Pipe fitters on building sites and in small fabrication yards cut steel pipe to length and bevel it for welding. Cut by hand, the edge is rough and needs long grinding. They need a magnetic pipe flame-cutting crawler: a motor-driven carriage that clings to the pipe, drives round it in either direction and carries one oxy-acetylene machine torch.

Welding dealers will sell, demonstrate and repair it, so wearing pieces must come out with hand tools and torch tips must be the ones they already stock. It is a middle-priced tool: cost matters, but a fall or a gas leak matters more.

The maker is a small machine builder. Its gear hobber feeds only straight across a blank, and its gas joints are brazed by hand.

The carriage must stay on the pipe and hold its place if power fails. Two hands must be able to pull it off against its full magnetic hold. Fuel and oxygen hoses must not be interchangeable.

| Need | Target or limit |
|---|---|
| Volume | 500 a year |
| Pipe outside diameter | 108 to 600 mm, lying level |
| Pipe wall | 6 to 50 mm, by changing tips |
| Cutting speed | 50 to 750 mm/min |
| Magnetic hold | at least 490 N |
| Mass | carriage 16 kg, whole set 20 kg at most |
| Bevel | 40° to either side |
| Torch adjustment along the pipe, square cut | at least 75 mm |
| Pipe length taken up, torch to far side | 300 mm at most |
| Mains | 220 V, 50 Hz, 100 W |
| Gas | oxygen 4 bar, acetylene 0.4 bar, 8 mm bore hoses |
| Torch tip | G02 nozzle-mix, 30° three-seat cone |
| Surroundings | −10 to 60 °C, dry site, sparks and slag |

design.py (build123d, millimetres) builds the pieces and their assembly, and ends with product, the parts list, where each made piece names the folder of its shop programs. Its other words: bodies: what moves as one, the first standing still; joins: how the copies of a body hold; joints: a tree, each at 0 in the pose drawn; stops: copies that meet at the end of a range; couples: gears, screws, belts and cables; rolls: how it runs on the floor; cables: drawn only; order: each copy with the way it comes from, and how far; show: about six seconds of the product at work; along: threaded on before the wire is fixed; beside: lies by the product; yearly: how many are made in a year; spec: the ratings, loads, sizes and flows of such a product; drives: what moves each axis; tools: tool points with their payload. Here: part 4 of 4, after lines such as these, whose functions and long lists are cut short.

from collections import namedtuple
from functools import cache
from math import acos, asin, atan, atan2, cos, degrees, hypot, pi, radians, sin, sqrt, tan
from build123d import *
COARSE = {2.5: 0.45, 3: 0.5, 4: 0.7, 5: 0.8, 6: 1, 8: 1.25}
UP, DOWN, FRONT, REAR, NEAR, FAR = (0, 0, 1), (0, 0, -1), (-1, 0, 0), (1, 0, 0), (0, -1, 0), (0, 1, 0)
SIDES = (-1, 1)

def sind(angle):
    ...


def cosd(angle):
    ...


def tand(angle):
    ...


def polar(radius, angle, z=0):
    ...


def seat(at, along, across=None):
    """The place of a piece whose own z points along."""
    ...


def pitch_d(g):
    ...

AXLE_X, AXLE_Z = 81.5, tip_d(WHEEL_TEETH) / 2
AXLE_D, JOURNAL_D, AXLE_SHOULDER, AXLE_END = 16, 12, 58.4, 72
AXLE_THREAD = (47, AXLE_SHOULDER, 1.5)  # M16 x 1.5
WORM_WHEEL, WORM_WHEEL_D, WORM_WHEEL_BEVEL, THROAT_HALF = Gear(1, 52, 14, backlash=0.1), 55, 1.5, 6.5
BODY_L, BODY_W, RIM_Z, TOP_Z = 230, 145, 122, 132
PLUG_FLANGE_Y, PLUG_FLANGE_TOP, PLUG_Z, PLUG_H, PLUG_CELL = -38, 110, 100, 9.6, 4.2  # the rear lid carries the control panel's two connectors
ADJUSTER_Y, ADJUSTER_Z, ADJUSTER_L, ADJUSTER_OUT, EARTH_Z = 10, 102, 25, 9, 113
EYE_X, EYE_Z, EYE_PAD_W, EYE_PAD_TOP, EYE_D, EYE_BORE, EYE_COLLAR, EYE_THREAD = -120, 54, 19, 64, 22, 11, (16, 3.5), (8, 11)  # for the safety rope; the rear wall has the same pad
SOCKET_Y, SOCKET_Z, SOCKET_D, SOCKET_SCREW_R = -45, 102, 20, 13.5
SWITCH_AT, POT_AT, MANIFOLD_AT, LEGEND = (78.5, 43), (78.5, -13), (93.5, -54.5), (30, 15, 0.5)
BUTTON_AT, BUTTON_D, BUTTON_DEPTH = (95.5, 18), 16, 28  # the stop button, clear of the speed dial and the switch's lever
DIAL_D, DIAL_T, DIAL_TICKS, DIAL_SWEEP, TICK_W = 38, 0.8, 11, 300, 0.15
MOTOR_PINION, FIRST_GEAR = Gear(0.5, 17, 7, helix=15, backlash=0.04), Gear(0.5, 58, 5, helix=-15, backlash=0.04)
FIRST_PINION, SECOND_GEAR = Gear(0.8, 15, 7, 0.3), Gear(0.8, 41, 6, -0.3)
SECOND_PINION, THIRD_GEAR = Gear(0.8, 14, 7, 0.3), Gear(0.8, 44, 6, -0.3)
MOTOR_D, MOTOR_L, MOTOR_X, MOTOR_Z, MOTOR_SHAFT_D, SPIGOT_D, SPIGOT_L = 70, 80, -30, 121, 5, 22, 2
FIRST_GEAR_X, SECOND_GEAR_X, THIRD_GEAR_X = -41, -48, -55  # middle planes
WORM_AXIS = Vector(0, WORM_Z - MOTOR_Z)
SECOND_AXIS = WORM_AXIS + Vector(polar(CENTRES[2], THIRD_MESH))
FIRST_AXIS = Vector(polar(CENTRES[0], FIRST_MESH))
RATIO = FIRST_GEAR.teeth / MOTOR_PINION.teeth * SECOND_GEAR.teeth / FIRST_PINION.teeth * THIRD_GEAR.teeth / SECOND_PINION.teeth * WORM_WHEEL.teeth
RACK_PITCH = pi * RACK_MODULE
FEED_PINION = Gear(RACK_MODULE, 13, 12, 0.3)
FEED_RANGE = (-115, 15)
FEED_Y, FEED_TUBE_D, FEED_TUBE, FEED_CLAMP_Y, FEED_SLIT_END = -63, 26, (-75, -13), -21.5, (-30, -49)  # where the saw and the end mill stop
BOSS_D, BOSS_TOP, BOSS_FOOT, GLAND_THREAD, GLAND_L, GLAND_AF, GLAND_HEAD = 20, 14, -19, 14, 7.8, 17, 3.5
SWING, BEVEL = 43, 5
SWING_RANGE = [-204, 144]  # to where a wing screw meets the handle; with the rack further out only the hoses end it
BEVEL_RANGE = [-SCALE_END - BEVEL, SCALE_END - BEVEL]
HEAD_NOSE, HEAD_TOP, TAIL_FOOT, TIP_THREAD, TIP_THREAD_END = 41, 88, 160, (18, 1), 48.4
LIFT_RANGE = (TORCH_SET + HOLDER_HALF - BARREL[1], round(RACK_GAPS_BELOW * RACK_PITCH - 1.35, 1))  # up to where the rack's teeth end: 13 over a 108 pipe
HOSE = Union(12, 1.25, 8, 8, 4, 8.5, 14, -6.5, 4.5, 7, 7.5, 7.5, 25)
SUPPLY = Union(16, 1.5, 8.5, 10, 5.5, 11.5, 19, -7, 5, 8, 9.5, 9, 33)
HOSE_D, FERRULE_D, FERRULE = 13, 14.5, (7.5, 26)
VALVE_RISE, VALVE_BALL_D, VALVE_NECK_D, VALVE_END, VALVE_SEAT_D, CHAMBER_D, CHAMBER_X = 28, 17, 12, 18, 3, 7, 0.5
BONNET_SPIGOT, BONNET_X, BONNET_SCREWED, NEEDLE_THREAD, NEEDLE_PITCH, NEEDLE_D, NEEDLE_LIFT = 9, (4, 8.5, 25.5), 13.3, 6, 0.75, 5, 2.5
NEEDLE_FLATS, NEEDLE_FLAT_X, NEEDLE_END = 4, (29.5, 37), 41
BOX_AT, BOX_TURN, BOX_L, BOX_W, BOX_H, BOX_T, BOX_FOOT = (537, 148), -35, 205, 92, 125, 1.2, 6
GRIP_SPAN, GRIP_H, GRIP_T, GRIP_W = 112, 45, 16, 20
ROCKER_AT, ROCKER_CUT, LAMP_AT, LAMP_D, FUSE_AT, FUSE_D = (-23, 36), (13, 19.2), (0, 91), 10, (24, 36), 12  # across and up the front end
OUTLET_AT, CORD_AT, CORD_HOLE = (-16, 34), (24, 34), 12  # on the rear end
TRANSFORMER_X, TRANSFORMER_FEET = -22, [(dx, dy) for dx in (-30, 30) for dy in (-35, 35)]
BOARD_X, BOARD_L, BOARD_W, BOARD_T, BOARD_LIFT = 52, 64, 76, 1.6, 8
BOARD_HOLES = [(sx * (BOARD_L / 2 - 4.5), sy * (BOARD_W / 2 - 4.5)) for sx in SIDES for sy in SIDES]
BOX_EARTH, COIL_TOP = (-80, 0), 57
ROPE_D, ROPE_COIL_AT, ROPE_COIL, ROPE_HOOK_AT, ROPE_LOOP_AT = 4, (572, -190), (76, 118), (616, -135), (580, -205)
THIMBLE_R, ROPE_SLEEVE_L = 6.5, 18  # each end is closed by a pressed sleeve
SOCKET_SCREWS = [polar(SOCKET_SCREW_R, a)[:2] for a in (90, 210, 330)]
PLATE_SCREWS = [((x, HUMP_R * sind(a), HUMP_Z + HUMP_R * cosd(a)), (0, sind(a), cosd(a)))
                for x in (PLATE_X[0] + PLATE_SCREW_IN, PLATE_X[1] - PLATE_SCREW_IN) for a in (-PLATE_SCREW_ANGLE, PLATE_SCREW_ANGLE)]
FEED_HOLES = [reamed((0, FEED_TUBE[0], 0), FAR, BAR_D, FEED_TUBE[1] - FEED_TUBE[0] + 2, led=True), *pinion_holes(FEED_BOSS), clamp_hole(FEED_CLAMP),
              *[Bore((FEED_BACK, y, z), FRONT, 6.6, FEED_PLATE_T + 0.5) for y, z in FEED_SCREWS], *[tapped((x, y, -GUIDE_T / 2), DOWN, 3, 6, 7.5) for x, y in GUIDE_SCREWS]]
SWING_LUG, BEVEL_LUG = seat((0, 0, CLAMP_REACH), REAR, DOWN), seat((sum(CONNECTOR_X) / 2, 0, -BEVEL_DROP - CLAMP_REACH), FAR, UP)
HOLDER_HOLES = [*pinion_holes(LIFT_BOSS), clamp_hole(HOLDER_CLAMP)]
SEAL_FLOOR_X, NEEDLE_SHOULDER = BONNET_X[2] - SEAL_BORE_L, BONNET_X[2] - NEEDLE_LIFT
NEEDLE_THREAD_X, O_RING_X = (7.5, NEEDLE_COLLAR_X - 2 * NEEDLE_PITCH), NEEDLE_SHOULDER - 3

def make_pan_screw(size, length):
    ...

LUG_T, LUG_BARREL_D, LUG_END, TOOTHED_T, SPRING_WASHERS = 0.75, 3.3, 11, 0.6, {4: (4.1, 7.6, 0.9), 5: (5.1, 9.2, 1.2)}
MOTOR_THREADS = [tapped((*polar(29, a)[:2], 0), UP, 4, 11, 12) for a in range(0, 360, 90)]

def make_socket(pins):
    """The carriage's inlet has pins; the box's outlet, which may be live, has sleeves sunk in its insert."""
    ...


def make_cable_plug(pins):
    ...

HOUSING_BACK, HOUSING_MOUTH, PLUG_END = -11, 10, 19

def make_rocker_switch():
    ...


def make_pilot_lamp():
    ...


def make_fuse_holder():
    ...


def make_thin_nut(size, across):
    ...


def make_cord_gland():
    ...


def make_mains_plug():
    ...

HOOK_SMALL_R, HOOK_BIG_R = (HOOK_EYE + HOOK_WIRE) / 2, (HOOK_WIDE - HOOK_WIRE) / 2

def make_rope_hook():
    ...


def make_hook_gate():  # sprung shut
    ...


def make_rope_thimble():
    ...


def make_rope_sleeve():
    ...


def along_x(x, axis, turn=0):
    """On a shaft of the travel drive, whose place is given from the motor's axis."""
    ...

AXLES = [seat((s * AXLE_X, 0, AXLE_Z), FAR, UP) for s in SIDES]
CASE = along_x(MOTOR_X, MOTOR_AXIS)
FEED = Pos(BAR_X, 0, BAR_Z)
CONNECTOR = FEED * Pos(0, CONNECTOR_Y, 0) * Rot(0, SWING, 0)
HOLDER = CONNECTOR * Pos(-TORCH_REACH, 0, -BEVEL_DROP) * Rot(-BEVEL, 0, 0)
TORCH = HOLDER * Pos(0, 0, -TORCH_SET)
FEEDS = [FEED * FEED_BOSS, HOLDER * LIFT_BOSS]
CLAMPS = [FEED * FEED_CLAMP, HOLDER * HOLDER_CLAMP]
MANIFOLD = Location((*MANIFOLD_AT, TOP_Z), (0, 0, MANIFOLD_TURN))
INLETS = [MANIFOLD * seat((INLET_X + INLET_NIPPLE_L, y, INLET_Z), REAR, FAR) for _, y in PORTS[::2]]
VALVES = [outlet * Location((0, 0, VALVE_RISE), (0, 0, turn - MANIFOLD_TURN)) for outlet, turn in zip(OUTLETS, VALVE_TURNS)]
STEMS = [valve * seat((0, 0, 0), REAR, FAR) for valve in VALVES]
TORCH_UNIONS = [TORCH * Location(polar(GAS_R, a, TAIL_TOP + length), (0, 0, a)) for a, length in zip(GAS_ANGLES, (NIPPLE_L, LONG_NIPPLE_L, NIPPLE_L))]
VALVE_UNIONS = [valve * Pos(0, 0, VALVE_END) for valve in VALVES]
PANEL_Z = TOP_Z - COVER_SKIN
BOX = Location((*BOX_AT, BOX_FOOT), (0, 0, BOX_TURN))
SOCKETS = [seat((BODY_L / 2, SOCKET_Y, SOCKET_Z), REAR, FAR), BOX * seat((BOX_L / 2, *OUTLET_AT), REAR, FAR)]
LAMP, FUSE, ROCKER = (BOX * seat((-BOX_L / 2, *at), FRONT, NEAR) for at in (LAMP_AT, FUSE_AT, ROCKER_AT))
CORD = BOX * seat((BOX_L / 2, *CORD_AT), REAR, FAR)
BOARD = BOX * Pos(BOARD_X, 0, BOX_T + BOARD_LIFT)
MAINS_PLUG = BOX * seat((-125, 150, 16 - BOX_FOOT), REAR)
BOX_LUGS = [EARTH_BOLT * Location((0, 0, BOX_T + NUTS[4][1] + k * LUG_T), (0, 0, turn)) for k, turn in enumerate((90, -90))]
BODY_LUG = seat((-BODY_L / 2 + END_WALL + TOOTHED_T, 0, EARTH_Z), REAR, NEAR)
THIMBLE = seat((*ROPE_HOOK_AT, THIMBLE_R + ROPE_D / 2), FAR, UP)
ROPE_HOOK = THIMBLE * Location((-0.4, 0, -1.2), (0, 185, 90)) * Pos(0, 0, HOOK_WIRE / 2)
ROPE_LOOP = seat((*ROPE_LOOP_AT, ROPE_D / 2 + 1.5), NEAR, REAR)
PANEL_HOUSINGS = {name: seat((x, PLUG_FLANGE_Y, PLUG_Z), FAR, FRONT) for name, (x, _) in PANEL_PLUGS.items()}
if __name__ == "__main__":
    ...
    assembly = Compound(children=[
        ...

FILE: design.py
        *[BOARD * seat((x, y, z), way) * make_pan_screw(3, 5) for z, way in ((-BOARD_LIFT - BOX_T, DOWN), (BOARD_T, UP)) for x, y in BOARD_HOLES],  # Board screw
        ROCKER * make_rocker_switch(),  # Mains switch-1
        LAMP * make_pilot_lamp(),  # Pilot lamp-1
        LAMP * Pos(0, 0, -BOX_T - 3) * make_thin_nut(LAMP_D, 13),  # Lamp nut-1
        FUSE * make_fuse_holder(),  # Fuse holder-1
        CORD * make_cord_gland(),  # Cord gland-1
        *[place * Pos(0, 0, -BOX_T - 3) * make_thin_nut(12, 15) for place in (FUSE, CORD)],  # Panel nut
        SOCKETS[1] * make_socket(False),  # Outlet-1
        SOCKETS[1] * make_cable_plug(True),  # Outlet plug-1
        *[SOCKETS[1] * Pos(x, y, 2) * make_pan_screw(2.9, 6.5) for x, y in SOCKET_SCREWS],  # Outlet screw
        MAINS_PLUG * make_mains_plug(),  # Mains plug-1
        ROPE_HOOK * make_rope_hook(),  # Rope hook-1
        ROPE_HOOK * Pos(HOOK_SMALL_R, 0, 0) * make_hook_gate(),  # Hook gate-1
        THIMBLE * make_rope_thimble(),  # Rope thimble-1
        ROPE_LOOP * make_rope_sleeve(),  # Rope sleeve-1
    ])


# ================================================================ the product
def copies(name, *numbers):
    return [f"{name}-{n}" for n in numbers]


def first(name, count):
    return copies(name, *range(1, count + 1))


def spot(place, *at):
    return [round(v, 3) for v in (place * Pos(*at)).position]


def way(place, *along):
    return [round(v, 5) for v in (place * Pos(*along)).position - place.position]


def thread(male, d, pitch, start, end):
    """A thread along z, or between two points."""
    return {"male": male, "d": d, "pitch": pitch, "from": [0, 0, start] if isinstance(start, (int, float)) else list(start), "to": [0, 0, end] if isinstance(end, (int, float)) else list(end)}


def threads_of(holes):
    return [thread(False, b.tap, b.pitch, b.at, tuple(Vector(b.at) + Vector(b.along) * b.thread)) for b in holes if b.tap]


def made(name, material, finish, *threads, folder=None):
    return {name: {"folder": folder or name.lower().replace(" ", "_"), "material": material, "finish": finish, **({"threads": list(threads)} if threads else {})}}


def bought(name, what, finish=None, material=None, grams=None, *threads):
    entries = {"bought": what, "finish": finish, "material": material, "grams": grams, "threads": list(threads)}
    return {name: {key: value for key, value in entries.items() if value}}


def male(u, top=0):
    return thread(True, u.thread, u.pitch, top, top - u.screwed)


def female(u):
    return thread(False, u.thread, u.pitch, u.nut_foot, u.floor - 1.6 * u.pitch)


WHITE, BLACK, CAST, ALLOY, BRASS, STEEL = "#efeee6 paint", "#121212 paint", "aluminium A356", "aluminium 6061-T6", "brass C360", "steel C45"
MOTOR = "permanent-magnet DC motor 70ZYT, brushed, 110 V 68 W 6000 rpm, 0.108 N m, with suppression capacitors"
ROPE_END = "rope end with thimble, pressed sleeve and snap hook DIN 5299 C 60 x 6, 120 kg, for 4 mm steel rope"
THRUST_BEARING = "angular contact ball bearing 7000AC, 10 x 26 x 8, 25 degrees, C 4.8 kN, C0 2.2 kN"
TOGGLE, POT = "reversing toggle switch, two-pole, centre off, 12 mm bush, slim lever, 15 A 250 V", "rotary potentiometer 24 mm, 4k7 linear 2 W, round shaft, M8"
PIECES = {
    **made("Body", CAST, WHITE), **made("Front cover", CAST, WHITE), **made("Motor cover", CAST, WHITE), **made("Rear cover", CAST, WHITE),
    **made("Data plate", "aluminium 5052-H32", "aluminium"), **made("Dial", "aluminium 5052-H32", "aluminium"),
    **made("Handle", "mild steel S235", "chrome"), **made("Heat shield", "steel DC01", "zinc steel"), **made("Back plate", "steel DC01", "zinc steel"),
    **made("Front trough lid", "steel DC01", "zinc steel"), **made("Rear trough lid", "steel DC01", "zinc steel"), **made("Shaft wiper", "felt", "grey felt"),
    **made("Front trough gasket", "rubber NBR", "black rubber"), **made("Rear trough gasket", "rubber NBR", "black rubber"), **made("Thrust shim", "steel DC01", "blackened steel"),
    **made("Axle", "stainless steel 303", "stainless steel", thread(True, AXLE_D, AXLE_THREAD[2], *AXLE_THREAD[:2])),
    **made("Wheel", "mild steel S235", "blackened steel"), **made("Pole hub", "mild steel S235", "blackened steel"), **made("Magnet sleeve", BRASS, "brass"),
    **made("Worm wheel", "phosphor bronze", "bronze"), **made("Axle bush", "phosphor bronze", "bronze"), **made("Axle cap", ALLOY, WHITE), **made("Worm cover", CAST, WHITE),
    **made("Worm shaft", STEEL, "steel"), **made("Worm", STEEL, "steel"), **made("Worm support", ALLOY, "aluminium"),
    **made("Gear case", ALLOY, "aluminium"), **made("Gear case lid", ALLOY, "aluminium"),
    **made("Motor pinion", STEEL, "steel"), **made("First gear", STEEL, "steel"), **made("Second gear", STEEL, "steel"), **made("Third gear", STEEL, "steel"),
    **made("First countershaft", STEEL, "steel"), **made("Second countershaft", STEEL, "steel"),
    **made("Feed housing", CAST, "aluminium", *threads_of(FEED_HOLES)), **made("Guide key", "stainless steel 304", "stainless steel"), **made("Cross rack", STEEL, "chrome"),
    **made("Feed pinion", STEEL, "blackened steel"), **made("Pinion gland", BRASS, "brass", thread(True, GLAND_THREAD, 1, -2, -GLAND_L)), **made("Feed knob", CAST, "#8d9096 paint"),
    **made("Connector", "brass CC754S", "brass"), **made("Torch holder", CAST, "aluminium", *threads_of(HOLDER_HOLES)),
    **made("Torch head", BRASS, "brass", thread(True, *TIP_THREAD, HEAD_NOSE, TIP_THREAD_END)), **made("Torch tail", BRASS, "brass"),
    **made("Torch barrel", "stainless steel 304", "chrome"),  # polished to a mirror, not plated
    **made("Gas tube", BRASS, "brass"), **made("Torch rack", BRASS, "brass"), **made("Tip nut", BRASS, "brass", thread(False, *TIP_THREAD, 47.5, 40.8)),
    **made("Nipple", BRASS, "brass", male(HOSE)), **made("Long nipple", BRASS, "brass", male(HOSE)), **made("Union nut", BRASS, "brass", female(HOSE)),
    **made("Fuel nipple", BRASS, "brass", male(HOSE)), **made("Fuel union nut", BRASS, "brass", female(HOSE)), **made("Fuel valve body", BRASS, "brass", male(HOSE, VALVE_END)),
    **made("Hose tail", BRASS, "brass"), **made("Manifold", "brass CC754S", "brass"), **made("Inlet tail", BRASS, "brass"),
    **made("Oxygen inlet nipple", BRASS, "brass", male(SUPPLY)), **made("Fuel inlet nipple", BRASS, "brass", male(SUPPLY)),
    **made("Oxygen inlet nut", BRASS, "brass", female(SUPPLY)), **made("Fuel inlet nut", BRASS, "brass", female(SUPPLY)),
    **made("Valve spigot", BRASS, "brass"), **made("Valve body", BRASS, "brass", male(HOSE, VALVE_END)),
    **made("Valve bonnet", BRASS, "brass", male(HOSE._replace(screwed=BONNET_SCREWED), BONNET_X[2]), thread(False, NEEDLE_THREAD, NEEDLE_PITCH, SEAL_FLOOR_X, BONNET_X[0])),
    **made("Valve needle", "stainless steel 303", "stainless steel", thread(True, NEEDLE_THREAD, NEEDLE_PITCH, *NEEDLE_THREAD_X), thread(True, 4, 0.7, NEEDLE_END, NEEDLE_FLAT_X[1])),
    **made("Packing nut", BRASS, "brass", female(HOSE)),
    **made("Oxygen hand wheel", "PA6-GF30", "#1457c8 plastic", folder="hand_wheel"), **made("Fuel hand wheel", "PA6-GF30", "#e0241c plastic", folder="hand_wheel"),
    **made("Box chassis", "steel DC01", BLACK), **made("Box hood", "steel DC01", BLACK), **made("Box side panel", "steel DC01", BLACK),
    **made("Control board", "FR4", "green plastic"),
    **bought("Cover screw", "ISO7045 M4x16", "chrome"), **bought("Plate screw", "ISO7045 M2.5x4", "copper"), **bought("Handle screw", "ISO4762 M5x20"),
    **bought("Handle washer", "large washer ISO 7093 M5", "zinc steel", "steel", 1.2), **bought("Shield washer", "ISO7089 M5"),
    **bought("Shield spacer", "spacer sleeve 5.3 x 10 x 8", "zinc steel", "steel", 3.5), **bought("Shield screw", "ISO4762 M5x20", "blackened steel"),
    **bought("Earth stud", "ISO4762 M5x16", "blackened steel"), **bought("Earth nut", "ISO4032 M5"), **bought("Box earth stud", "ISO7045 M4x12"), **bought("Box earth nut", "ISO4032 M4"),
    **bought("Earth lug", "bare crimp ring terminal M5, 0.5-1.5 mm2", "tin", "copper, tinned", 0.5), **bought("Box earth lug", "bare crimp ring terminal M4, 0.5-1.5 mm2", "tin", "copper, tinned", 0.56),
    **bought("Earth lock washer", "serrated lock washer M5, DIN 6798 A, 5.3 x 10 x 0.6", "zinc steel", "zinc steel", 0.25),
    **bought("Earth spring washer", "spring lock washer M5, DIN 127 B, 5.1 x 9.2 x 1.2", "zinc steel", "zinc steel", 0.36),
    **bought("Box spring washer", "spring lock washer M4, DIN 127 B, 4.1 x 7.6 x 0.9", "zinc steel", "zinc steel", 0.19),
    **bought("Eye screw", "eye screw with collar M8 x 11, ring 22 x 11, forged stainless steel, 140 kg", "chrome", "stainless steel", 19, thread(True, EYE_THREAD[0], COARSE[8], 0, -EYE_THREAD[1])),
    **bought("Rope hook", ROPE_END, "zinc steel", "zinc steel", 22), **bought("Hook gate", ROPE_END, "zinc steel", "zinc steel", 6), **bought("Rope thimble", ROPE_END, "stainless steel", "stainless steel", 7),
    **bought("Rope sleeve", "pressed rope sleeve EN 13411-3, size 4", "aluminium", "aluminium", 2),
    **bought("Felt ring", "felt ring DIN 5419 45 x 57 x 5, oiled", "grey felt", "felt", 1.7), **bought("Trough screw", "ISO7045 M4x8"), **bought("Body dowel", "ISO2338 3x10"),
    **bought("Supply housing", "connector housing 4.2 pitch, 4 pins, keyed, panel latches, 250 V 9 A", "white plastic", "PA66", 1.6),
    **bought("Supply plug", "connector plug 4.2 pitch, 4 sleeves, keyed and latched, 250 V 9 A", "white plastic", "PA66", 1.4),
    **bought("Motor housing", "connector housing 4.2 pitch, 2 pins, keyed, panel latches, 250 V 9 A", "white plastic", "PA66", 0.9),
    **bought("Motor plug", "connector plug 4.2 pitch, 2 sleeves, keyed and latched, 250 V 9 A", "white plastic", "PA66", 0.7),
    **bought("Legend plate", "legend plate 30 x 15 for a 12 mm toggle switch", "#b0182c paint", "aluminium", 0.45),
    **bought("Valve O-ring", "ORING 5.5x1.5", "black rubber", "rubber EPDM"), **bought("Rear wall screw", "ISO4762 M5x8", "blackened steel"),
    **bought("Cap screw", "ISO4762 M5x20"), **bought("Worm cover screw", "ISO4762 M4x12"), **bought("Worm cover dowel", "ISO2338 3x10"),
    **bought("Wheel key", "parallel key DIN6885 A 5 x 5 x 14", "steel", STEEL, 2.5), **bought("Hub key", "parallel key DIN6885 A 5 x 5 x 18", "steel", STEEL, 3.3),
    **bought("Magnet", "ring magnet 45 x 22 x 16, magnetised along, neodymium N38SH", "nickel", "neodymium", 145), **bought("Axle nut", "ISO4035 M16x1.5"),
    **bought("Drive pin", "slotted spring pin ISO 8752 3 x 14", "blackened steel", "spring steel", 0.5), **bought("Knob pin", "slotted spring pin ISO 8752 3 x 14", "blackened steel", "spring steel", 0.5),
    **bought("Motor pin", "slotted spring pin ISO 8752 1.5 x 8", "blackened steel", "spring steel", 0.1),
    **bought("Worm bearing outer", THRUST_BEARING, "steel", "bearing steel 100Cr6", 13), **bought("Worm bearing inner", THRUST_BEARING, "steel", "bearing steel 100Cr6", 6),
    **bought("Case bearing outer", "BEARING 695"), **bought("Case bearing inner", "BEARING 695"),
    **bought("Support screw", "ISO4762 M4x16"), **bought("Case screw", "ISO4762 M4x16"), **bought("Motor screw", "ISO4762 M4x45"), **bought("Case dowel", "ISO2338 3x10"),
    **bought("Adjusting screw", f"ISO4026 M8x{ADJUSTER_L}", "blackened steel"), **bought("Lock nut", "ISO4035 M8", "brass"),
    **bought("Motor stator", MOTOR, "black paint", "steel", 1080, *threads_of(MOTOR_THREADS)), **bought("Motor rotor", MOTOR, "steel", "steel", 420),
    **bought("Direction switch", TOGGLE, "black plastic", "thermoset plastic", 25, thread(True, 12, 1, 0.5, 11)), **bought("Switch lever", TOGGLE, "chrome", "brass", 1.2),
    **bought("Switch boot", "rubber boot for toggle switch, with M12 nut", "black rubber", "rubber", 4, thread(False, 12, 1, 0, 7.5)),
    **bought("Potentiometer", POT, "zinc steel", "zinc steel", 20, thread(True, 8, 0.75, 1, 8)), **bought("Potentiometer shaft", POT, "aluminium", "aluminium", 2),
    **bought("Potentiometer nut", "panel nut M8 x 0.75", "nickel", "brass", 1.5, thread(False, 8, 0.75, 0, 2.5)),
    **bought("Speed knob", "control knob 25 x 16, fluted, push-on, 6 mm shaft", "black plastic", "ABS", 5),
    **bought("Stop button", "latching stop button 16 mm, red 30 mm mushroom head, yellow collar, turn to free, two opening contacts, 110 V DC 1 A", "red plastic", "PA6", 18, thread(True, BUTTON_D, 1, 0, -12)),
    **bought("Stop button nut", "panel nut M16 x 1", "black plastic", "PA6", 1, thread(False, BUTTON_D, 1, 0, 3)),
    **bought("Socket", "circular connector, 20 mm flange socket, 5 pins, 250 V 5 A", "chrome", "zinc", 24),
    **bought("Cable plug", "circular connector, 20 mm cable plug with screwed ring and cable clamp, 5 female contacts, 250 V 5 A", "black plastic", "zinc", 35),
    **bought("Outlet", "circular connector, 20 mm flange socket, 5 sunk female contacts, 250 V 5 A", "chrome", "zinc", 26),
    **bought("Outlet plug", "circular connector, 20 mm cable plug with screwed ring and cable clamp, 5 pins, 250 V 5 A", "black plastic", "zinc", 33),
    **bought("Socket screw", "ISO7045 M3x8"), **bought("Outlet screw", "TAPPING 2.9x6.5"), **bought("Guide screw", "ISO7045 M3x8"), **bought("Feed screw", "ISO4762 M6x16", "blackened steel"),
    **bought("Wing screw", "wing screw M6 x 16, long neck", "zinc steel", "steel", 14, thread(True, 6, 1, 0, -16)), **bought("Clamp nut", "ISO4032 M6"), **bought("Stop screw", "ISO4762 M4x8"),
    **bought("Rack screw", "ISO10642 M3x10", "brass"), **bought("Cutting tip", "oxy-acetylene nozzle-mix cutting tip G02 no. 1, three-seat 30 degree cone", "copper", "copper", 42),
    **bought("Manifold screw", "ISO4762 M6x20", "blackened steel"), **bought("Hand wheel nut", "DIN1587 M4", "chrome"), **bought("Ferrule", "crimp ferrule for 13 mm welding hose", "brass", "brass", 6),
    **bought("Hood screw", "TAPPING 2.9x6.5"), **bought("Grip screw", "ISO4762 M5x8"), **bought("Box bolt", "ISO7045 M4x8"), **bought("Box nut", "ISO4032 M4"), **bought("Board screw", "ISO7045 M3x5"),
    **bought("Carry grip", "bridge handle, 112 centres, M5 inserts", "black plastic", "PA6-GF30", 60, *[thread(False, 5, 0.8, (s * GRIP_SPAN / 2, 0, 0), (s * GRIP_SPAN / 2, 0, 10)) for s in SIDES]),
    **bought("Box foot", "FOOT 16x6"), **bought("Board pillar", "hexagon standoff M3 x 8", "brass", "brass", 1.3, thread(False, 3, 0.5, 0, BOARD_LIFT)),
    **bought("Transformer", "isolating transformer EI 84 x 43.5, 220 V to 2 x 100 V, 100 VA, with thermal fuse", "dark grey paint", "steel", 2000),
    **bought("Mains switch", "rocker switch 13 x 19, on-off, 6 A 250 V", "red plastic", "PA6", 5),
    **bought("Pilot lamp", "neon pilot lamp 10 mm, 220 V 0.2 W", "red plastic", "PC", 5, thread(True, LAMP_D, 1, 0, -10)),
    **bought("Fuse holder", "panel fuse holder with 5 x 20 fuse, 3 A 250 V", "black plastic", "bakelite", 8, thread(True, FUSE_D, 1.5, 0, -10)),
    **bought("Cord gland", "cable gland M12 for 7 mm cord", "black plastic", "PA6", 5, thread(True, CORD_HOLE, 1.5, 0, -8)),
    **bought("Mains plug", "moulded mains plug, three flat pins, 10 A 250 V", "black plastic", "PVC", 35),
    **bought("Lamp nut", "panel nut M10 x 1", "nickel", "brass", 2, thread(False, LAMP_D, 1, 0, 3)), **bought("Panel nut", "panel nut M12 x 1.5", "black plastic", "PA6", 1, thread(False, 12, 1.5, 0, 3)),
}

GASES = ("cutting oxygen valve", "preheat oxygen valve", "fuel valve")
VALVE_OPEN = 360 * NEEDLE_LIFT / NEEDLE_PITCH
HAND_WHEELS = [*first("Oxygen hand wheel", 2), "Fuel hand wheel-1"]
TORCH_NIPPLES, OUTLET_NIPPLES = ["Nipple-3", "Long nipple-1", "Fuel nipple-2"], [*first("Nipple", 2), "Fuel nipple-1"]
VALVE_BODIES = [*first("Valve body", 2), "Fuel valve body-1"]
UNION_NUTS = [nut for n in (1, 2, 3) for nut in (*copies("Union nut", 2 * n - 1, 2 * n), f"Fuel union nut-{n}")]  # on the valves, on the torch, on the manifold
BODIES = {
    "frame": ["Body-1"],
    **{name: [*copies("Axle", n), *copies("Pole hub", n), *copies("Worm wheel", n), *copies("Hub key", n), *copies("Axle nut", n),
              *[f"{piece}-{k}" for piece in ("Wheel", "Wheel key", "Magnet", "Magnet sleeve", "Felt ring") for k in (2 * n - 1, 2 * n)]] for n, name in ((1, "front axle"), (2, "rear axle"))},
    "worm shaft": ["Worm shaft-1", "Third gear-1", *first("Worm", 2), *first("Drive pin", 3), *first("Worm bearing inner", 2)],
    "second countershaft": ["Second countershaft-1", "Second gear-1", *copies("Case bearing inner", 2, 4)],
    "first countershaft": ["First countershaft-1", "First gear-1", *copies("Case bearing inner", 1, 3)],
    "rotor": ["Motor rotor-1", "Motor pinion-1", "Motor pin-1"],
    "cross rack": ["Cross rack-1"],
    "cross knob": ["Feed pinion-1", "Feed knob-1", "Knob pin-1"],
    "connector": ["Connector-1", "Stop screw-1", *copies("Wing screw", 3, 4)],
    "holder": ["Torch holder-1", "Pinion gland-2", "Wing screw-2", "Clamp nut-2"],
    "height knob": ["Feed pinion-2", "Feed knob-2", "Knob pin-2"],
    "torch": ["Torch barrel-1", "Torch head-1", "Torch tail-1", "Torch rack-1", "Cutting tip-1", "Tip nut-1", *first("Gas tube", 3), *first("Rack screw", 2), *TORCH_NIPPLES,
              *UNION_NUTS[3:6], *[f"{piece}-{k}" for piece in ("Hose tail", "Ferrule") for k in (4, 5, 6)]],
    **{name: [f"Valve needle-{n}", f"Valve O-ring-{n}", f"Hand wheel nut-{n}", HAND_WHEELS[n - 1]] for n, name in enumerate(GASES, 1)},
    "speed knob": ["Potentiometer shaft-1", "Speed knob-1"],
}

# Spring pins are drawn as they sit; free, they are a tenth larger. Axle nuts, eye screw, stop screw and the drive's screws are set with thread lock.
JOINS = [
    ["First gear-1", "First countershaft-1", "press"], ["Second gear-1", "Second countershaft-1", "press"],
    *[["Motor pin-1", piece, "press"] for piece in ("Motor pinion-1", "Motor rotor-1")],
    *[[f"Worm wheel-{n}", f"Pole hub-{n}", "press"] for n in (1, 2)],
    *[[f"Drive pin-{n}", piece, "press"] for n, hub in enumerate(("Worm-1", "Third gear-1", "Worm-2"), 1) for piece in (hub, "Worm shaft-1")],
    *[[f"Knob pin-{n}", f"{piece}-{n}", "press"] for n in (1, 2) for piece in ("Feed knob", "Feed pinion")],
    *[[f"Worm bearing outer-{n}", f"Worm support-{n}", "press"] for n in (1, 2)], *[[f"Worm bearing inner-{n}", "Worm shaft-1", "press"] for n in (1, 2)],
    *[[f"Case bearing outer-{n}", "Gear case-1" if n < 3 else "Gear case lid-1", "press"] for n in (1, 2, 3, 4)],
    *[[f"Case dowel-{n}", "Gear case-1", "press"] for n in (1, 2)], *[[dowel, "Body-1", "press"] for dowel in first("Body dowel", 4) + first("Worm cover dowel", 4)],
    *[join for name in ("Supply", "Motor") for join in ([f"{name} housing-1", "Rear trough lid-1", "snap"], [f"{name} plug-1", f"{name} housing-1", "snap"])],
    # All gas joints that aren't screwed are brazed by torch with silver solder
    *[["Torch barrel-1", end, "solder"] for end in ("Torch head-1", "Torch tail-1")],
    *[[tube, end, "solder"] for tube in first("Gas tube", 3) for end in ("Torch head-1", "Torch tail-1")],
    *[[nipple, "Torch tail-1", "solder"] for nipple in TORCH_NIPPLES],
    *[[nipple, "Manifold-1", "solder"] for nipple in (*OUTLET_NIPPLES, "Oxygen inlet nipple-1", "Fuel inlet nipple-1")],
    *[[f"{piece}-{n}", body, "solder"] for n, body in enumerate(VALVE_BODIES, 1) for piece in ("Valve spigot", "Valve bonnet")],
    *[[f"Ferrule-{n}", f"Hose tail-{n}", "crimp"] for n in range(1, 7)],
    ["Speed knob-1", "Potentiometer shaft-1", "press"], ["Mains switch-1", "Box chassis-1", "snap"],
    ["Cable plug-1", "Socket-1", "clamp"], ["Outlet plug-1", "Outlet-1", "clamp"],  # each plug is held by its own screwed ring
    *[[foot, "Box chassis-1", "glue"] for foot in first("Box foot", 4)],
]


def joint(name, kind, on, moves, place, axis=UP, **more):
    return {"name": name, "type": kind, "on": on, "moves": moves, "at": spot(place, 0, 0, 0), "axis": way(place, *axis), **more}


JOINTS = [
    joint("travel", "hinge", "frame", "front axle", AXLES[0]),
    joint("rear axle", "hinge", "frame", "rear axle", AXLES[1]),
    joint("worm shaft", "hinge", "frame", "worm shaft", along_x(0, WORM_AXIS)),
    joint("second countershaft", "hinge", "frame", "second countershaft", along_x(SECOND_GEAR_X, SECOND_AXIS)),
    joint("first countershaft", "hinge", "frame", "first countershaft", along_x(SECOND_GEAR_X, FIRST_AXIS)),
    joint("rotor", "hinge", "frame", "rotor", CASE),
    joint("cross feed", "slide", "frame", "cross rack", FEED * Pos(0, FEED_Y, 0), FAR, range=list(FEED_RANGE), holds_by=["Feed housing-1", "Cross rack-1"]),
    joint("cross knob", "hinge", "frame", "cross knob", FEEDS[0]),
    joint("swing", "hinge", "cross rack", "connector", CONNECTOR, FAR, range=SWING_RANGE, after={"torch height": LIFT_RANGE[1], "cross feed": -50}, holds_by=["Connector-1", "Cross rack-1"],
          lifted=True),
    joint("bevel", "hinge", "connector", "holder", HOLDER, FRONT, range=BEVEL_RANGE, after={"cross feed": -50}, holds_by=["Connector-1", "Torch holder-1"]),
    joint("torch height", "slide", "holder", "torch", HOLDER, range=list(LIFT_RANGE), holds_by=["Torch holder-1", "Torch barrel-1"]),
    joint("height knob", "hinge", "holder", "height knob", FEEDS[1]),
    *[joint(name, "screw", "frame", name, place, pitch=NEEDLE_PITCH, range=[0, VALVE_OPEN]) for name, place in zip(GASES, STEMS)],
    joint("speed knob", "hinge", "frame", "speed knob", Pos(*POT_AT, TOP_Z), DOWN, range=[0, DIAL_SWEEP]),  # the potentiometer's own friction and stops hold it
]
KNOB_RATIO = 360 / (RACK_PITCH * FEED_PINION.teeth)
COUPLES = [
    {"follows": "worm shaft", "drive": "travel", "ratio": -WORM_WHEEL.teeth, "between": ["Worm-1", "Worm wheel-1"]},
    {"follows": "rear axle", "drive": "worm shaft", "ratio": -1 / WORM_WHEEL.teeth, "between": ["Worm wheel-2", "Worm-2"]},
    {"follows": "second countershaft", "drive": "worm shaft", "ratio": -THIRD_GEAR.teeth / SECOND_PINION.teeth, "between": ["Second countershaft-1", "Third gear-1"]},
    {"follows": "first countershaft", "drive": "second countershaft", "ratio": -SECOND_GEAR.teeth / FIRST_PINION.teeth, "between": ["First countershaft-1", "Second gear-1"]},
    {"follows": "rotor", "drive": "first countershaft", "ratio": -FIRST_GEAR.teeth / MOTOR_PINION.teeth, "between": ["Motor pinion-1", "First gear-1"]},
    {"follows": "cross knob", "drive": "cross feed", "ratio": KNOB_RATIO, "between": ["Feed pinion-1", "Cross rack-1"]},
    {"follows": "height knob", "drive": "torch height", "ratio": KNOB_RATIO, "between": ["Feed pinion-2", "Torch rack-1"]},
]
STOPS = [
    *[{"joint": "cross feed", "at": end, "between": ["Cross rack-1", "Guide key-1"]} for end in FEED_RANGE],
    *[{"joint": "bevel", "at": end, "between": ["Torch holder-1", "Stop screw-1"]} for end in BEVEL_RANGE],
    {"joint": "torch height", "at": LIFT_RANGE[0], "between": ["Torch tail-1", "Torch holder-1"]},
    {"joint": "torch height", "at": LIFT_RANGE[1], "between": ["Torch rack-1", "Feed pinion-2"]},
    *[{"joint": name, "at": at, "between": [f"Valve needle-{n}", piece]} for n, name in enumerate(GASES, 1) for at, piece in ((0, VALVE_BODIES[n - 1]), (VALVE_OPEN, f"Packing nut-{n}"))],
]

HOSE_ARCHES = [[(110, -54, 304), (85, -54, 372), (8, -50, 407), (-57, -60, 371), (-102, -78, 305)],
               [(98, -75, 301), (76, -76, 377), (24, -75, 399), (-53, -77, 361), (-83, -82, 303)],
               [(97, -34, 301), (65, -34, 371), (-8, -37, 407), (-64, -60, 385), (-92, -85, 332)]]


def cable(d, finish, *points, ends=(None, None)):
    """A cable through points on the frame; it runs straight on at each of them."""
    points = [list(p) for p in points]
    ways = [list((Vector(points[min(k + 1, len(points) - 1)]) - Vector(points[max(k - 1, 0)])).normalized()) for k in range(len(points))]
    ways[0], ways[-1] = ends[0] or ways[0], ends[1] or ways[-1]
    return {"d": d, "finish": finish, "through": [["frame", p, list(w)] for p, w in zip(points, ways)]}


def hose(start, arch, end, finish):
    run = cable(HOSE_D, finish, spot(start, 0, 0, HOSE.tail), *arch, spot(end, 0, 0, HOSE.tail), ends=(way(start, *UP), way(end, *DOWN)))
    run["through"][-1][0] = "torch"
    return run


def in_box(*points):
    return [spot(BOX, *p) for p in points]


def wire(finish, *points):
    return cable(1.8, finish + " plastic", *points)


def terminal(x, y):
    return (SWITCH_AT[0] + 9.5 * x, SWITCH_AT[1] + 5.25 * y, PANEL_Z - 28)


def rope_turn(angle):
    """A point of the safety rope's coil, which lies over the link cable on its far side."""
    x, y = (centre + (half + angle / 60) * way for centre, half, way in zip(ROPE_COIL_AT, ROPE_COIL, polar(1, angle)))
    return (x, y, 19 if 90 <= angle % 360 <= 180 else ROPE_D / 2 + 0.3)


def button_pin(x, y):
    return (BUTTON_AT[0] + 3 * x, BUTTON_AT[1] + 3 * y, TOP_Z - BUTTON_DEPTH)


def slack(z):
    """A turn of spare wire over the trough's lid, so that the rear cover lifts far enough to reach its plugs."""
    return [(76 + 11 * cosd(a), 8 + 11 * sind(a), z + a / 150) for a in range(0, 361, 90)]


def contact(name, across, up, end):
    """Where a wire leaves the back of a panel housing or of its plug, and a point straight out from there."""
    return [spot(PANEL_HOUSINGS[name], across * PLUG_CELL / 2, up * PLUG_CELL / 2, z) for z in (end, end + 5 * end / abs(end))]


def pin(y, z):
    return (BODY_L / 2 - 10, SOCKET_Y + y, SOCKET_Z + z)


# Mains, 220 V 0.45 A: plug, cord and gland, rocker switch, 3 A fuse, transformer primary; the pilot lamp lies across the primary; earth to the chassis bolt.
# Motor rail, 2 x 100 V, with a 1 A fuse on the board: three wires from the secondary to J1, whose two thyristors give J2 pins 4 and 3 up to 90 V; 77 V is 750 mm/min.
# The board holds the motor's back EMF at what the knob sets, uphill and downhill, limits the current to 0.8 A, and stays off while the link cable is out.
# Motor, two leads: J2, link cable cores 1 and 2, supply plug, middle terminals of the cross-wired direction switch (stop in the middle), end terminals, motor plug, brushes.
# Speed: J2 pins 2 and 1, link cable cores 3 and 4, supply plug, wiper and clockwise end of the potentiometer: 4k7 at the lowest mark is 50 mm/min, 0 ohm at the highest 760. Core 5 earths the body.
# The stop button opens one motor lead and one speed line behind the supply plug. The board takes an open speed line for a stop, and then stays off until the mains have been switched off and on.
# The machine has no brake, encoder, sensor or fan; the stop button or either switch stops the drive.
CABLES = [hose(*run) for run in zip(VALVE_UNIONS, HOSE_ARCHES, TORCH_UNIONS, ("#0a7fbe rubber", "#0a7fbe rubber", "#d8385a rubber"))]
CABLES += [
    cable(7, "black rubber", spot(SOCKETS[0], 0, 0, 52), (240, -40, 70), (330, -5, 8), (400, -10, 4), (378, -137, 4), (369, -275, 4), (322, -319, 4), (281, -268, 4), (320, -170, 11), (430, -60, 11),
          (500, 15, 4), (570, -20, 4), (560, -170, 4), (480, -200, 4), (445, -110, 4), (480, -5, 12), (545, -15, 12), (540, -150, 12), (470, -175, 12), (415, -90, 19), (420, 15, 11), (500, 40, 4), (636, 0, 4), (700, 0, 14),
          spot(SOCKETS[1], 0, 0, 52), ends=(list(REAR), way(SOCKETS[1], *DOWN))),
    cable(7, "black rubber", spot(CORD, 0, 0, -8), spot(CORD, 0, 0, 24), *in_box((165, 60, 12), (120, 105, -2), (20, 112, -2), (-45, 130, -2)), spot(MAINS_PLUG, 0, 0, 45), ends=(way(CORD, *UP), way(MAINS_PLUG, *DOWN))),
    *[wire(colour, pin(y, z), (99, SOCKET_Y + y - 1, SOCKET_Z + z), (89 + x, -57 + x, PLUG_Z + 3 * up), *contact("supply", -x, up, HOUSING_BACK)[::-1])
      for colour, y, z, x, up in (("red", 3, -2, 1, -1), ("black", -1, -4, -1, -1), ("yellow", 3, 3, 1, 1), ("yellow", -1, 4, -1, 1))],
    wire("red", *contact("supply", -1, -1, PLUG_END), *slack(93.5), (89.5, 17, 98), button_pin(-1, 1)),
    wire("red", button_pin(1, 1), (96.5, 26, 98.5), (88, 30, 97), (79, 33, 93), terminal(0, -1)),
    wire("black", *contact("supply", 1, -1, PLUG_END), *slack(90), (87, 28, 93), (86, 45, 90), (79, 50, 93), terminal(0, 1)),
    wire("yellow", *contact("supply", -1, 1, PLUG_END), *slack(101), (89.5, 11, 99.5), button_pin(-1, -1)),
    wire("yellow", button_pin(1, -1), (100, 9.5, 100.5), (103, 4, 107), (103, 0.5, 116), (104, POT_AT[1] + 7.5, 122), (POT_AT[0] + 20, POT_AT[1] + 7.5, PANEL_Z - 2.4)),
    wire("yellow", *contact("supply", 1, 1, PLUG_END), *slack(105), (97, 5, 112), (103, POT_AT[1] + 6, 116), (104, POT_AT[1], 122), (POT_AT[0] + 20, POT_AT[1], PANEL_Z - 2.4)),
    wire("red", terminal(-1, -1), (66, 34, 95), (61, 25, 95), *slack(109)[2:], *slack(112)[1:3], (62, -5, 106), *contact("motor", 0, 1, PLUG_END)[::-1]),
    wire("black", terminal(-1, 1), (63, 44, 94), (58, 28, 92), *slack(95)[2:], *slack(97.4)[1:3], (61, -5, 97), *contact("motor", 0, -1, PLUG_END)[::-1]),
    wire("red", *contact("motor", 0, 1, HOUSING_BACK), (62, -57, 107), (61, -46, 113), (58, -26, 114), (MOTOR_X + MOTOR_L, -18, 114)),
    wire("black", *contact("motor", 0, -1, HOUSING_BACK), (65, -60, 106), (65, -46, 116), (61, -22, 118), (MOTOR_X + MOTOR_L, -14, 119)),
    *[wire(colour, terminal(-1, s), (*SWITCH_AT, PANEL_Z - 33 - s), terminal(1, -s)) for s, colour in ((-1, "red"), (1, "black"))],
    wire("green", pin(-4, 0), (99, -57, 97), (88, -61, 91), (66, -58, 89), (35, -53, 95), (0, -52, 108), (-75, -50, 112), (-100, -36, 113), spot(BODY_LUG, LUG_END + 6, 0, LUG_BARREL_D / 2), spot(BODY_LUG, LUG_END, 0, LUG_BARREL_D / 2)),
    wire("brown", *in_box((BOX_L / 2 - 8, *CORD_AT), (75, 30, 62), (0, 32, 86), (-62, 5, 78), (-72, -20, 48), (-BOX_L / 2 + 16, ROCKER_AT[0], ROCKER_AT[1] + 5))),
    wire("brown", *in_box((-BOX_L / 2 + 16, ROCKER_AT[0], ROCKER_AT[1] - 5), (-72, -12, 28), (-64, 12, 30), (-BOX_L / 2 + 30, *FUSE_AT))),
    wire("brown", *in_box((-BOX_L / 2 + 24, FUSE_AT[0], FUSE_AT[1] + 5), (-70, 18, 56), (-54, 10, 65), (TRANSFORMER_X - 27, 10, COIL_TOP))),
    wire("blue", *in_box((BOX_L / 2 - 8, CORD_AT[0] - 2, CORD_AT[1] + 2), (72, 24, 66), (0, 0, 84), (-46, -10, 80), (TRANSFORMER_X - 27, -10, COIL_TOP))),
    *[wire(colour, *in_box((TRANSFORMER_X - 31, 10 * s, COIL_TOP), (-60, 8 * s, 76), (-BOX_L / 2 + 24, 2 * s, LAMP_AT[1]))) for s, colour in ((1, "brown"), (-1, "blue"))],
    *[wire("green", *in_box((BOX_L / 2 - inset, *at), (76, 17 * s, 58), (10, 22 * s, 92), (-50, 28 * s, 86), (-65, 35 * s, 45), (-74, 33 * s, 14)), *[spot(lug, LUG_END + x, 0, LUG_BARREL_D / 2) for x in (8, 0)])
      for s, inset, at, lug in zip((1, -1), (8, 10), (CORD_AT, OUTLET_AT), BOX_LUGS)],
    *[wire("red", *in_box((TRANSFORMER_X + 36, 5 * k, 48), (24, 5 * k, 41), (BOARD_X - 24, 5 * k, BOX_T + BOARD_LIFT + BOARD_T + 12))) for k in (-1, 0, 1)],
    *[wire(colour, *in_box((BOARD_X + 24, 7.5 - 5 * k, BOX_T + BOARD_LIFT + BOARD_T + 12), (80, 2 - 5 * k, 33), (BOX_L / 2 - 10, OUTLET_AT[0] + 4.5 - 3 * k, OUTLET_AT[1])))
      for k, colour in enumerate(("red", "black", "yellow", "yellow"))],
    cable(ROPE_D, "stainless steel", spot(THIMBLE, 0, 0, THIMBLE_R + ROPE_SLEEVE_L), *[rope_turn(a) for a in range(90, -630, -45)], (570, -150, 14),
          *[spot(ROPE_LOOP, x, 0, z) for x, z in ((-2, 0), (-2, ROPE_SLEEVE_L), (-18, 52), (0, 72), (18, 52), (2, ROPE_SLEEVE_L), (2, 0))], ends=(list(FAR), None)),
]


def put(names, toward=None, travel=0, place=Pos(), **more):
    names = [names] if isinstance(names, str) else list(names)
    return {"put": names, **({"from": way(place, *toward), "travel": travel} if toward else {}), **more}


def group(name, steps, toward=None, travel=0, place=Pos(), **more):
    return [{"group": name, "steps": steps}, put("@" + name, toward, travel, place, **more)]

def wheel_set(n):
    near, far = 2 * n - 1, 2 * n
    steps = [put(f"Axle-{n}"), put(f"Wheel key-{near}", UP, 8), put(f"Wheel-{near}", FAR, 135), put(f"Magnet sleeve-{near}", FAR, 100), put(f"Magnet-{near}", FAR, 100), put(f"Felt ring-{near}", FAR, 100),
             put(f"Hub key-{n}", UP, 8), *group(f"worm wheel {n}", [put(f"Pole hub-{n}"), put(f"Worm wheel-{n}", NEAR, 20)], FAR, 85), put(f"Magnet sleeve-{far}", FAR, 70), put(f"Magnet-{far}", FAR, 70),
             put(f"Felt ring-{far}", FAR, 55), put(f"Wheel key-{far}", UP, 8), put(f"Wheel-{far}", FAR, 55), put(f"Axle nut-{n}", FAR, 25), put(f"Axle bush-{near}", NEAR, 16), put(f"Axle bush-{far}", FAR, 16)]
    return group(f"wheel set {n}", steps, DOWN, 60)


def bearing(kind, *numbers):
    return [f"{kind} bearing {ring}-{n}" for n in numbers for ring in ("outer", "inner")]


def feed(n):
    place = FEEDS[n - 1]
    return [put(f"Feed pinion-{n}", UP, 32, place), put(f"Pinion gland-{n}", UP, 32, place), put(f"Feed knob-{n}", UP, 22, place), put(f"Knob pin-{n}", REAR, 16, place)]


def hose_end(n, place):
    steps = [put(f"Hose tail-{n}"), put(UNION_NUTS[n - 1], UP, 35, place), put(f"Ferrule-{n}", UP, 20, place)]
    return group(f"hose end {n}", steps, UP, 10, place)


def valve(n):
    place, stem = VALVES[n - 1], STEMS[n - 1]
    steps = [put(f"Valve spigot-{n}"), put(UNION_NUTS[n + 5], UP, 22), put(VALVE_BODIES[n - 1], UP, 8), put(f"Valve bonnet-{n}", UP, 8, stem),
             *group(f"needle {n}", [put(f"Valve needle-{n}"), put(f"Valve O-ring-{n}", UP, 24, stem)], UP, 30, stem),
             put(f"Packing nut-{n}", UP, 30, stem), put(HAND_WHEELS[n - 1], UP, 14, stem), put(f"Hand wheel nut-{n}", UP, 6, stem)]
    return group(GASES[n - 1], steps, UP, 10, place)


LEAD = pi * pitch_d(FIRST_GEAR) / tand(FIRST_GEAR.helix)
ORDER = [
    put("Body-1"), put("Eye screw-1", FRONT, 13), put(first("Body dowel", 4), UP, 45), put(first("Worm cover dowel", 4), DOWN, 10),
    *[step for n, side, back in ((1, NEAR, FAR), (2, FAR, NEAR)) for step in (
        put(copies("Handle screw", 2 * n - 1, 2 * n), back, 22), put(copies("Handle washer", 2 * n - 1, 2 * n), side, 10), put(f"Handle-{n}", side, 10))],
    *group("worm shaft", [put("Worm shaft-1"), put("Shaft wiper-1", FRONT, 75), put("Shaft wiper-2", REAR, 55), put("Third gear-1", FRONT, 60), put("Worm-1", FRONT, 40), put("Worm-2", REAR, 40), put(first("Drive pin", 3), UP, 16),
                          *[step for n, out in ((1, FRONT), (2, REAR))
                            for step in group(f"worm support {n}", [put(f"Worm support-{n}"), put(bearing("Worm", n), out, 10)], out, 10)]], UP, 75),
    put(first("Thrust shim", 2), UP, 65), put("Adjusting screw-1", FRONT, 20), put("Adjusting screw-2", REAR, 20), put("Lock nut-1", FRONT, 12), put("Lock nut-2", REAR, 12),
    put(first("Support screw", 4), UP, 18), put("Front trough gasket-1", UP, 45), put("Front trough lid-1", UP, 45),
    put("Rear wall screw-1", REAR, 10), put("Earth stud-1", FRONT, 18), *[put(f"Earth {piece}-1", REAR, 11) for piece in ("lock washer", "lug", "spring washer", "nut")],
    *wheel_set(1), *wheel_set(2),
    put(first("Axle cap", 4), DOWN, 40), put(first("Cap screw", 8), DOWN, 25), put(first("Worm cover", 2), DOWN, 42), put(first("Worm cover screw", 8), DOWN, 15),
    *group("drive unit", [
        put(["Motor stator-1", "Motor rotor-1"]), put("Motor pinion-1", FRONT, 14), put("Motor pin-1", FAR, 9), put("Gear case-1", FRONT, 18), put(first("Case dowel", 2), FRONT, 8), put(bearing("Case", 1, 2), FRONT, 30),
        *group("first countershaft", [put("First countershaft-1"), put("First gear-1", REAR, 12)], FRONT, 30, lead=LEAD, at=spot(along_x(0, FIRST_AXIS), 0, 0, 0)),
        *group("second countershaft", [put("Second countershaft-1"), put("Second gear-1", REAR, 20)], FRONT, 30),
        *group("lid", [put("Gear case lid-1"), put(bearing("Case", 3, 4), REAR, 6)], FRONT, 6), put(first("Motor screw", 3), FRONT, 47),
    ], UP, 65),
    put(first("Case screw", 4), UP, 18), put(first("Trough screw", 4), UP, 45), put("Rear trough gasket-1", UP, 45),
    *group("rear trough lid", [put("Rear trough lid-1"), put(["Supply housing-1", "Motor housing-1"], FAR, 14)], UP, 45), put(copies("Trough screw", 5, 6, 7, 8), UP, 45),
    put("Socket-1", REAR, 12), put(first("Socket screw", 3), REAR, 10), put(["Supply plug-1", "Motor plug-1"], FAR, 10),
    put("Front cover-1", UP, 40),
    *group("motor cover", [put("Motor cover-1"), put("Data plate-1", UP, 30), *[put(f"Plate screw-{n}", along, 6) for n, (_, along) in enumerate(PLATE_SCREWS, 1)]], UP, 40),
    *group("control panel", [put("Rear cover-1"), put(["Direction switch-1", "Switch lever-1"], DOWN, 30), put("Legend plate-1", UP, 25), put("Switch boot-1", UP, 25),
                             put(["Potentiometer-1", "Potentiometer shaft-1"], DOWN, 24), put("Dial-1", UP, 18), put("Potentiometer nut-1", UP, 18), put("Speed knob-1", UP, 17),
                             put("Stop button-1", UP, 30), put("Stop button nut-1", DOWN, 27)], UP, 40),
    put(first("Cover screw", 12), UP, 18),
    *group("shield", [put("Heat shield-1"), put(first("Shield washer", 3), NEAR, 5), put(first("Shield screw", 3), NEAR, 22),
                      put("Back plate-1", FAR, 20), put(first("Shield spacer", 3), FAR, 18)], NEAR, 10),
    *group("cross feed", [put("Feed housing-1"), put("Cross rack-1", NEAR, 185), put("Guide key-1", REAR, 17), put(first("Guide screw", 2), UP, 10), *feed(1),
                          put("Clamp nut-1", DOWN, 8), put("Wing screw-1", UP, 18)], FRONT, 20),
    put(first("Feed screw", 2), FRONT, 60),
    {"group": "torch", "steps": [
        put("Torch head-1"), put(first("Gas tube", 3), UP, 5, TORCH), put("Torch barrel-1", UP, 110, TORCH), put("Torch tail-1", UP, 14, TORCH), put(TORCH_NIPPLES, UP, 7, TORCH),
        put("Torch rack-1", REAR, 10, TORCH), put(first("Rack screw", 2), REAR, 12, TORCH), put("Cutting tip-1", DOWN, 22, TORCH), put("Tip nut-1", DOWN, 50, TORCH)]},
    *group("torch unit", [put("Torch holder-1"), put("@torch", UP, 160, TORCH), *feed(2), put("Clamp nut-2", DOWN, 8, CLAMPS[1]), put("Wing screw-2", UP, 18, CLAMPS[1]),
                          put("Connector-1", REAR, 38, CONNECTOR), put("Stop screw-1", FAR, 10, CONNECTOR),
                          put("Wing screw-3", UP, 18, CONNECTOR * SWING_LUG), put("Wing screw-4", UP, 18, CONNECTOR * BEVEL_LUG)], NEAR, 45),
    *group("manifold", [put("Manifold-1"), put(OUTLET_NIPPLES, UP, 7), put(["Oxygen inlet nipple-1", "Fuel inlet nipple-1"], REAR, 7, MANIFOLD), put(first("Inlet tail", 2), REAR, 6, MANIFOLD),
                        put(["Oxygen inlet nut-1", "Fuel inlet nut-1"], REAR, 42, MANIFOLD)], UP, 10),
    put("Manifold screw-1", UP, 22), *valve(1), *valve(2), *valve(3),
    *[step for n, place in enumerate(VALVE_UNIONS + TORCH_UNIONS, 1) for step in hose_end(n, place)],
    put("Cable plug-1", REAR, 12),
    *group("power box", [
        put("Box chassis-1"), put(first("Box foot", 4), DOWN, 5), put("Transformer-1", UP, BOX_H), put(first("Box bolt", 4), DOWN, 10), put(first("Box nut", 4), UP, BOX_H),
        put("Box earth stud-1", DOWN, 14), *[put(piece, UP, BOX_H) for piece in ("Box earth nut-1", *first("Box earth lug", 2), "Box spring washer-1", "Box earth nut-2")],
        put("Mains switch-1", UP, 18, ROCKER), put("Pilot lamp-1", UP, 26, LAMP), put("Lamp nut-1", DOWN, 22, LAMP),
        put("Fuse holder-1", UP, 32, FUSE), put("Panel nut-1", path=[way(FUSE, 0, 0, -30), [0, 0, BOX_H]]), put("Cord gland-1", UP, 10, CORD), put("Panel nut-2", DOWN, 8, CORD),
        put("Outlet-1", UP, 12, SOCKETS[1]), put(first("Outlet screw", 3), UP, 8, SOCKETS[1]),
        put(first("Board pillar", 4), UP, 10), put(first("Board screw", 4), DOWN, 7), put("Control board-1", UP, BOX_H), put(copies("Board screw", 5, 6, 7, 8), UP, 7),
        *group("hood", [put("Box hood-1"), put("Carry grip-1", UP, 10), put(first("Grip screw", 2), DOWN, 10)], UP, BOX_H),
        put(first("Hood screw", 4), NEAR, 8, BOX), put("Box side panel-1", FAR, 8, BOX), put(copies("Hood screw", *range(5, 11)), FAR, 8, BOX), put("Outlet plug-1", UP, 12, SOCKETS[1]),
    ], UP, 20),
    put("Mains plug-1", UP, 20), put(["Rope hook-1", "Hook gate-1", "Rope thimble-1"], UP, 20), put("Rope sleeve-1", UP, 20),
]

TOP_SPEED = 750  # mm a minute, with the motor at 4700 rpm
AXLE_TORQUE = 0.108 * RATIO * 0.35  # N m at both axles together, at 35% efficiency; the board's current limit lets that through, the climb takes 9, and the peak is a snag before the limit acts
product = {
    "name": "Magnetic pipe flame-cutting crawler", "yearly": 500, "pieces": PIECES, "bodies": BODIES, "joins": JOINS, "joints": JOINTS, "couples": COUPLES, "stops": STOPS,
    "cables": CABLES, "order": ORDER,
    "beside": ["Box chassis-1"],
    "rolls": {"along": list(REAR), "wheels": [["travel", *first("Wheel", 2)], ["rear axle", *copies("Wheel", 3, 4)]], "driven_by": "travel"},
    "drives": [{"joint": "travel", "by": ["Motor stator-1", "Motor rotor-1"], "rated": round(AXLE_TORQUE), "peak": round(1.5 * AXLE_TORQUE), "speed": round(degrees(TOP_SPEED / 60 / AXLE_Z), 1)}],
    "tools": [{"on": "Cutting tip-1", "at": spot(TORCH, 0, 0, 0), "payload_kg": 0.5}],  # the drag of the hoses
    "show": [
        {"move": {"cross feed": -60, "torch height": LIFT_RANGE[1]}, "seconds": 1}, {"move": {"swing": -SWING, "bevel": -BEVEL}, "seconds": 1},
        {"move": {GASES[2]: 360, GASES[1]: 90}, "seconds": 0.5}, {"move": {GASES[0]: 1080, "speed knob": 200}, "seconds": 0.5},
        {"move": {"travel": -120}, "seconds": 1.5, "steady": True},
        {"move": {"bevel": 30 - BEVEL, "torch height": 41}, "seconds": 0.8}, {"move": {"travel": -240}, "seconds": 1.5, "steady": True},
    ],
    "spec": {
        "grams": 14500 + 3000, "volts": 220, "watts": 100,
        "celsius": [-10, 60], "rpm": 4700,  # on site, in the dry, beside the flame
        "flows": [{"of": gas, "bar": bar, "in": spot(inlet, 0, 0, SUPPLY.tail - 2), "out": spot(union, 0, 0, HOSE.tail - 2), "open": {name: VALVE_OPEN}, "shut": {name: 0}, "bore": 1}
                  for name, gas, bar, inlet, union in zip(GASES, ("oxygen", "oxygen", "acetylene"), (4, 4, 0.4), (INLETS[0], *INLETS), VALVE_UNIONS)],
        "loads": [{"on": f"Handle-{n}", "newtons": 320, "way": list(UP)} for n in (1, 2)],  # half of the weight and of the magnets' 490 N
    },
}
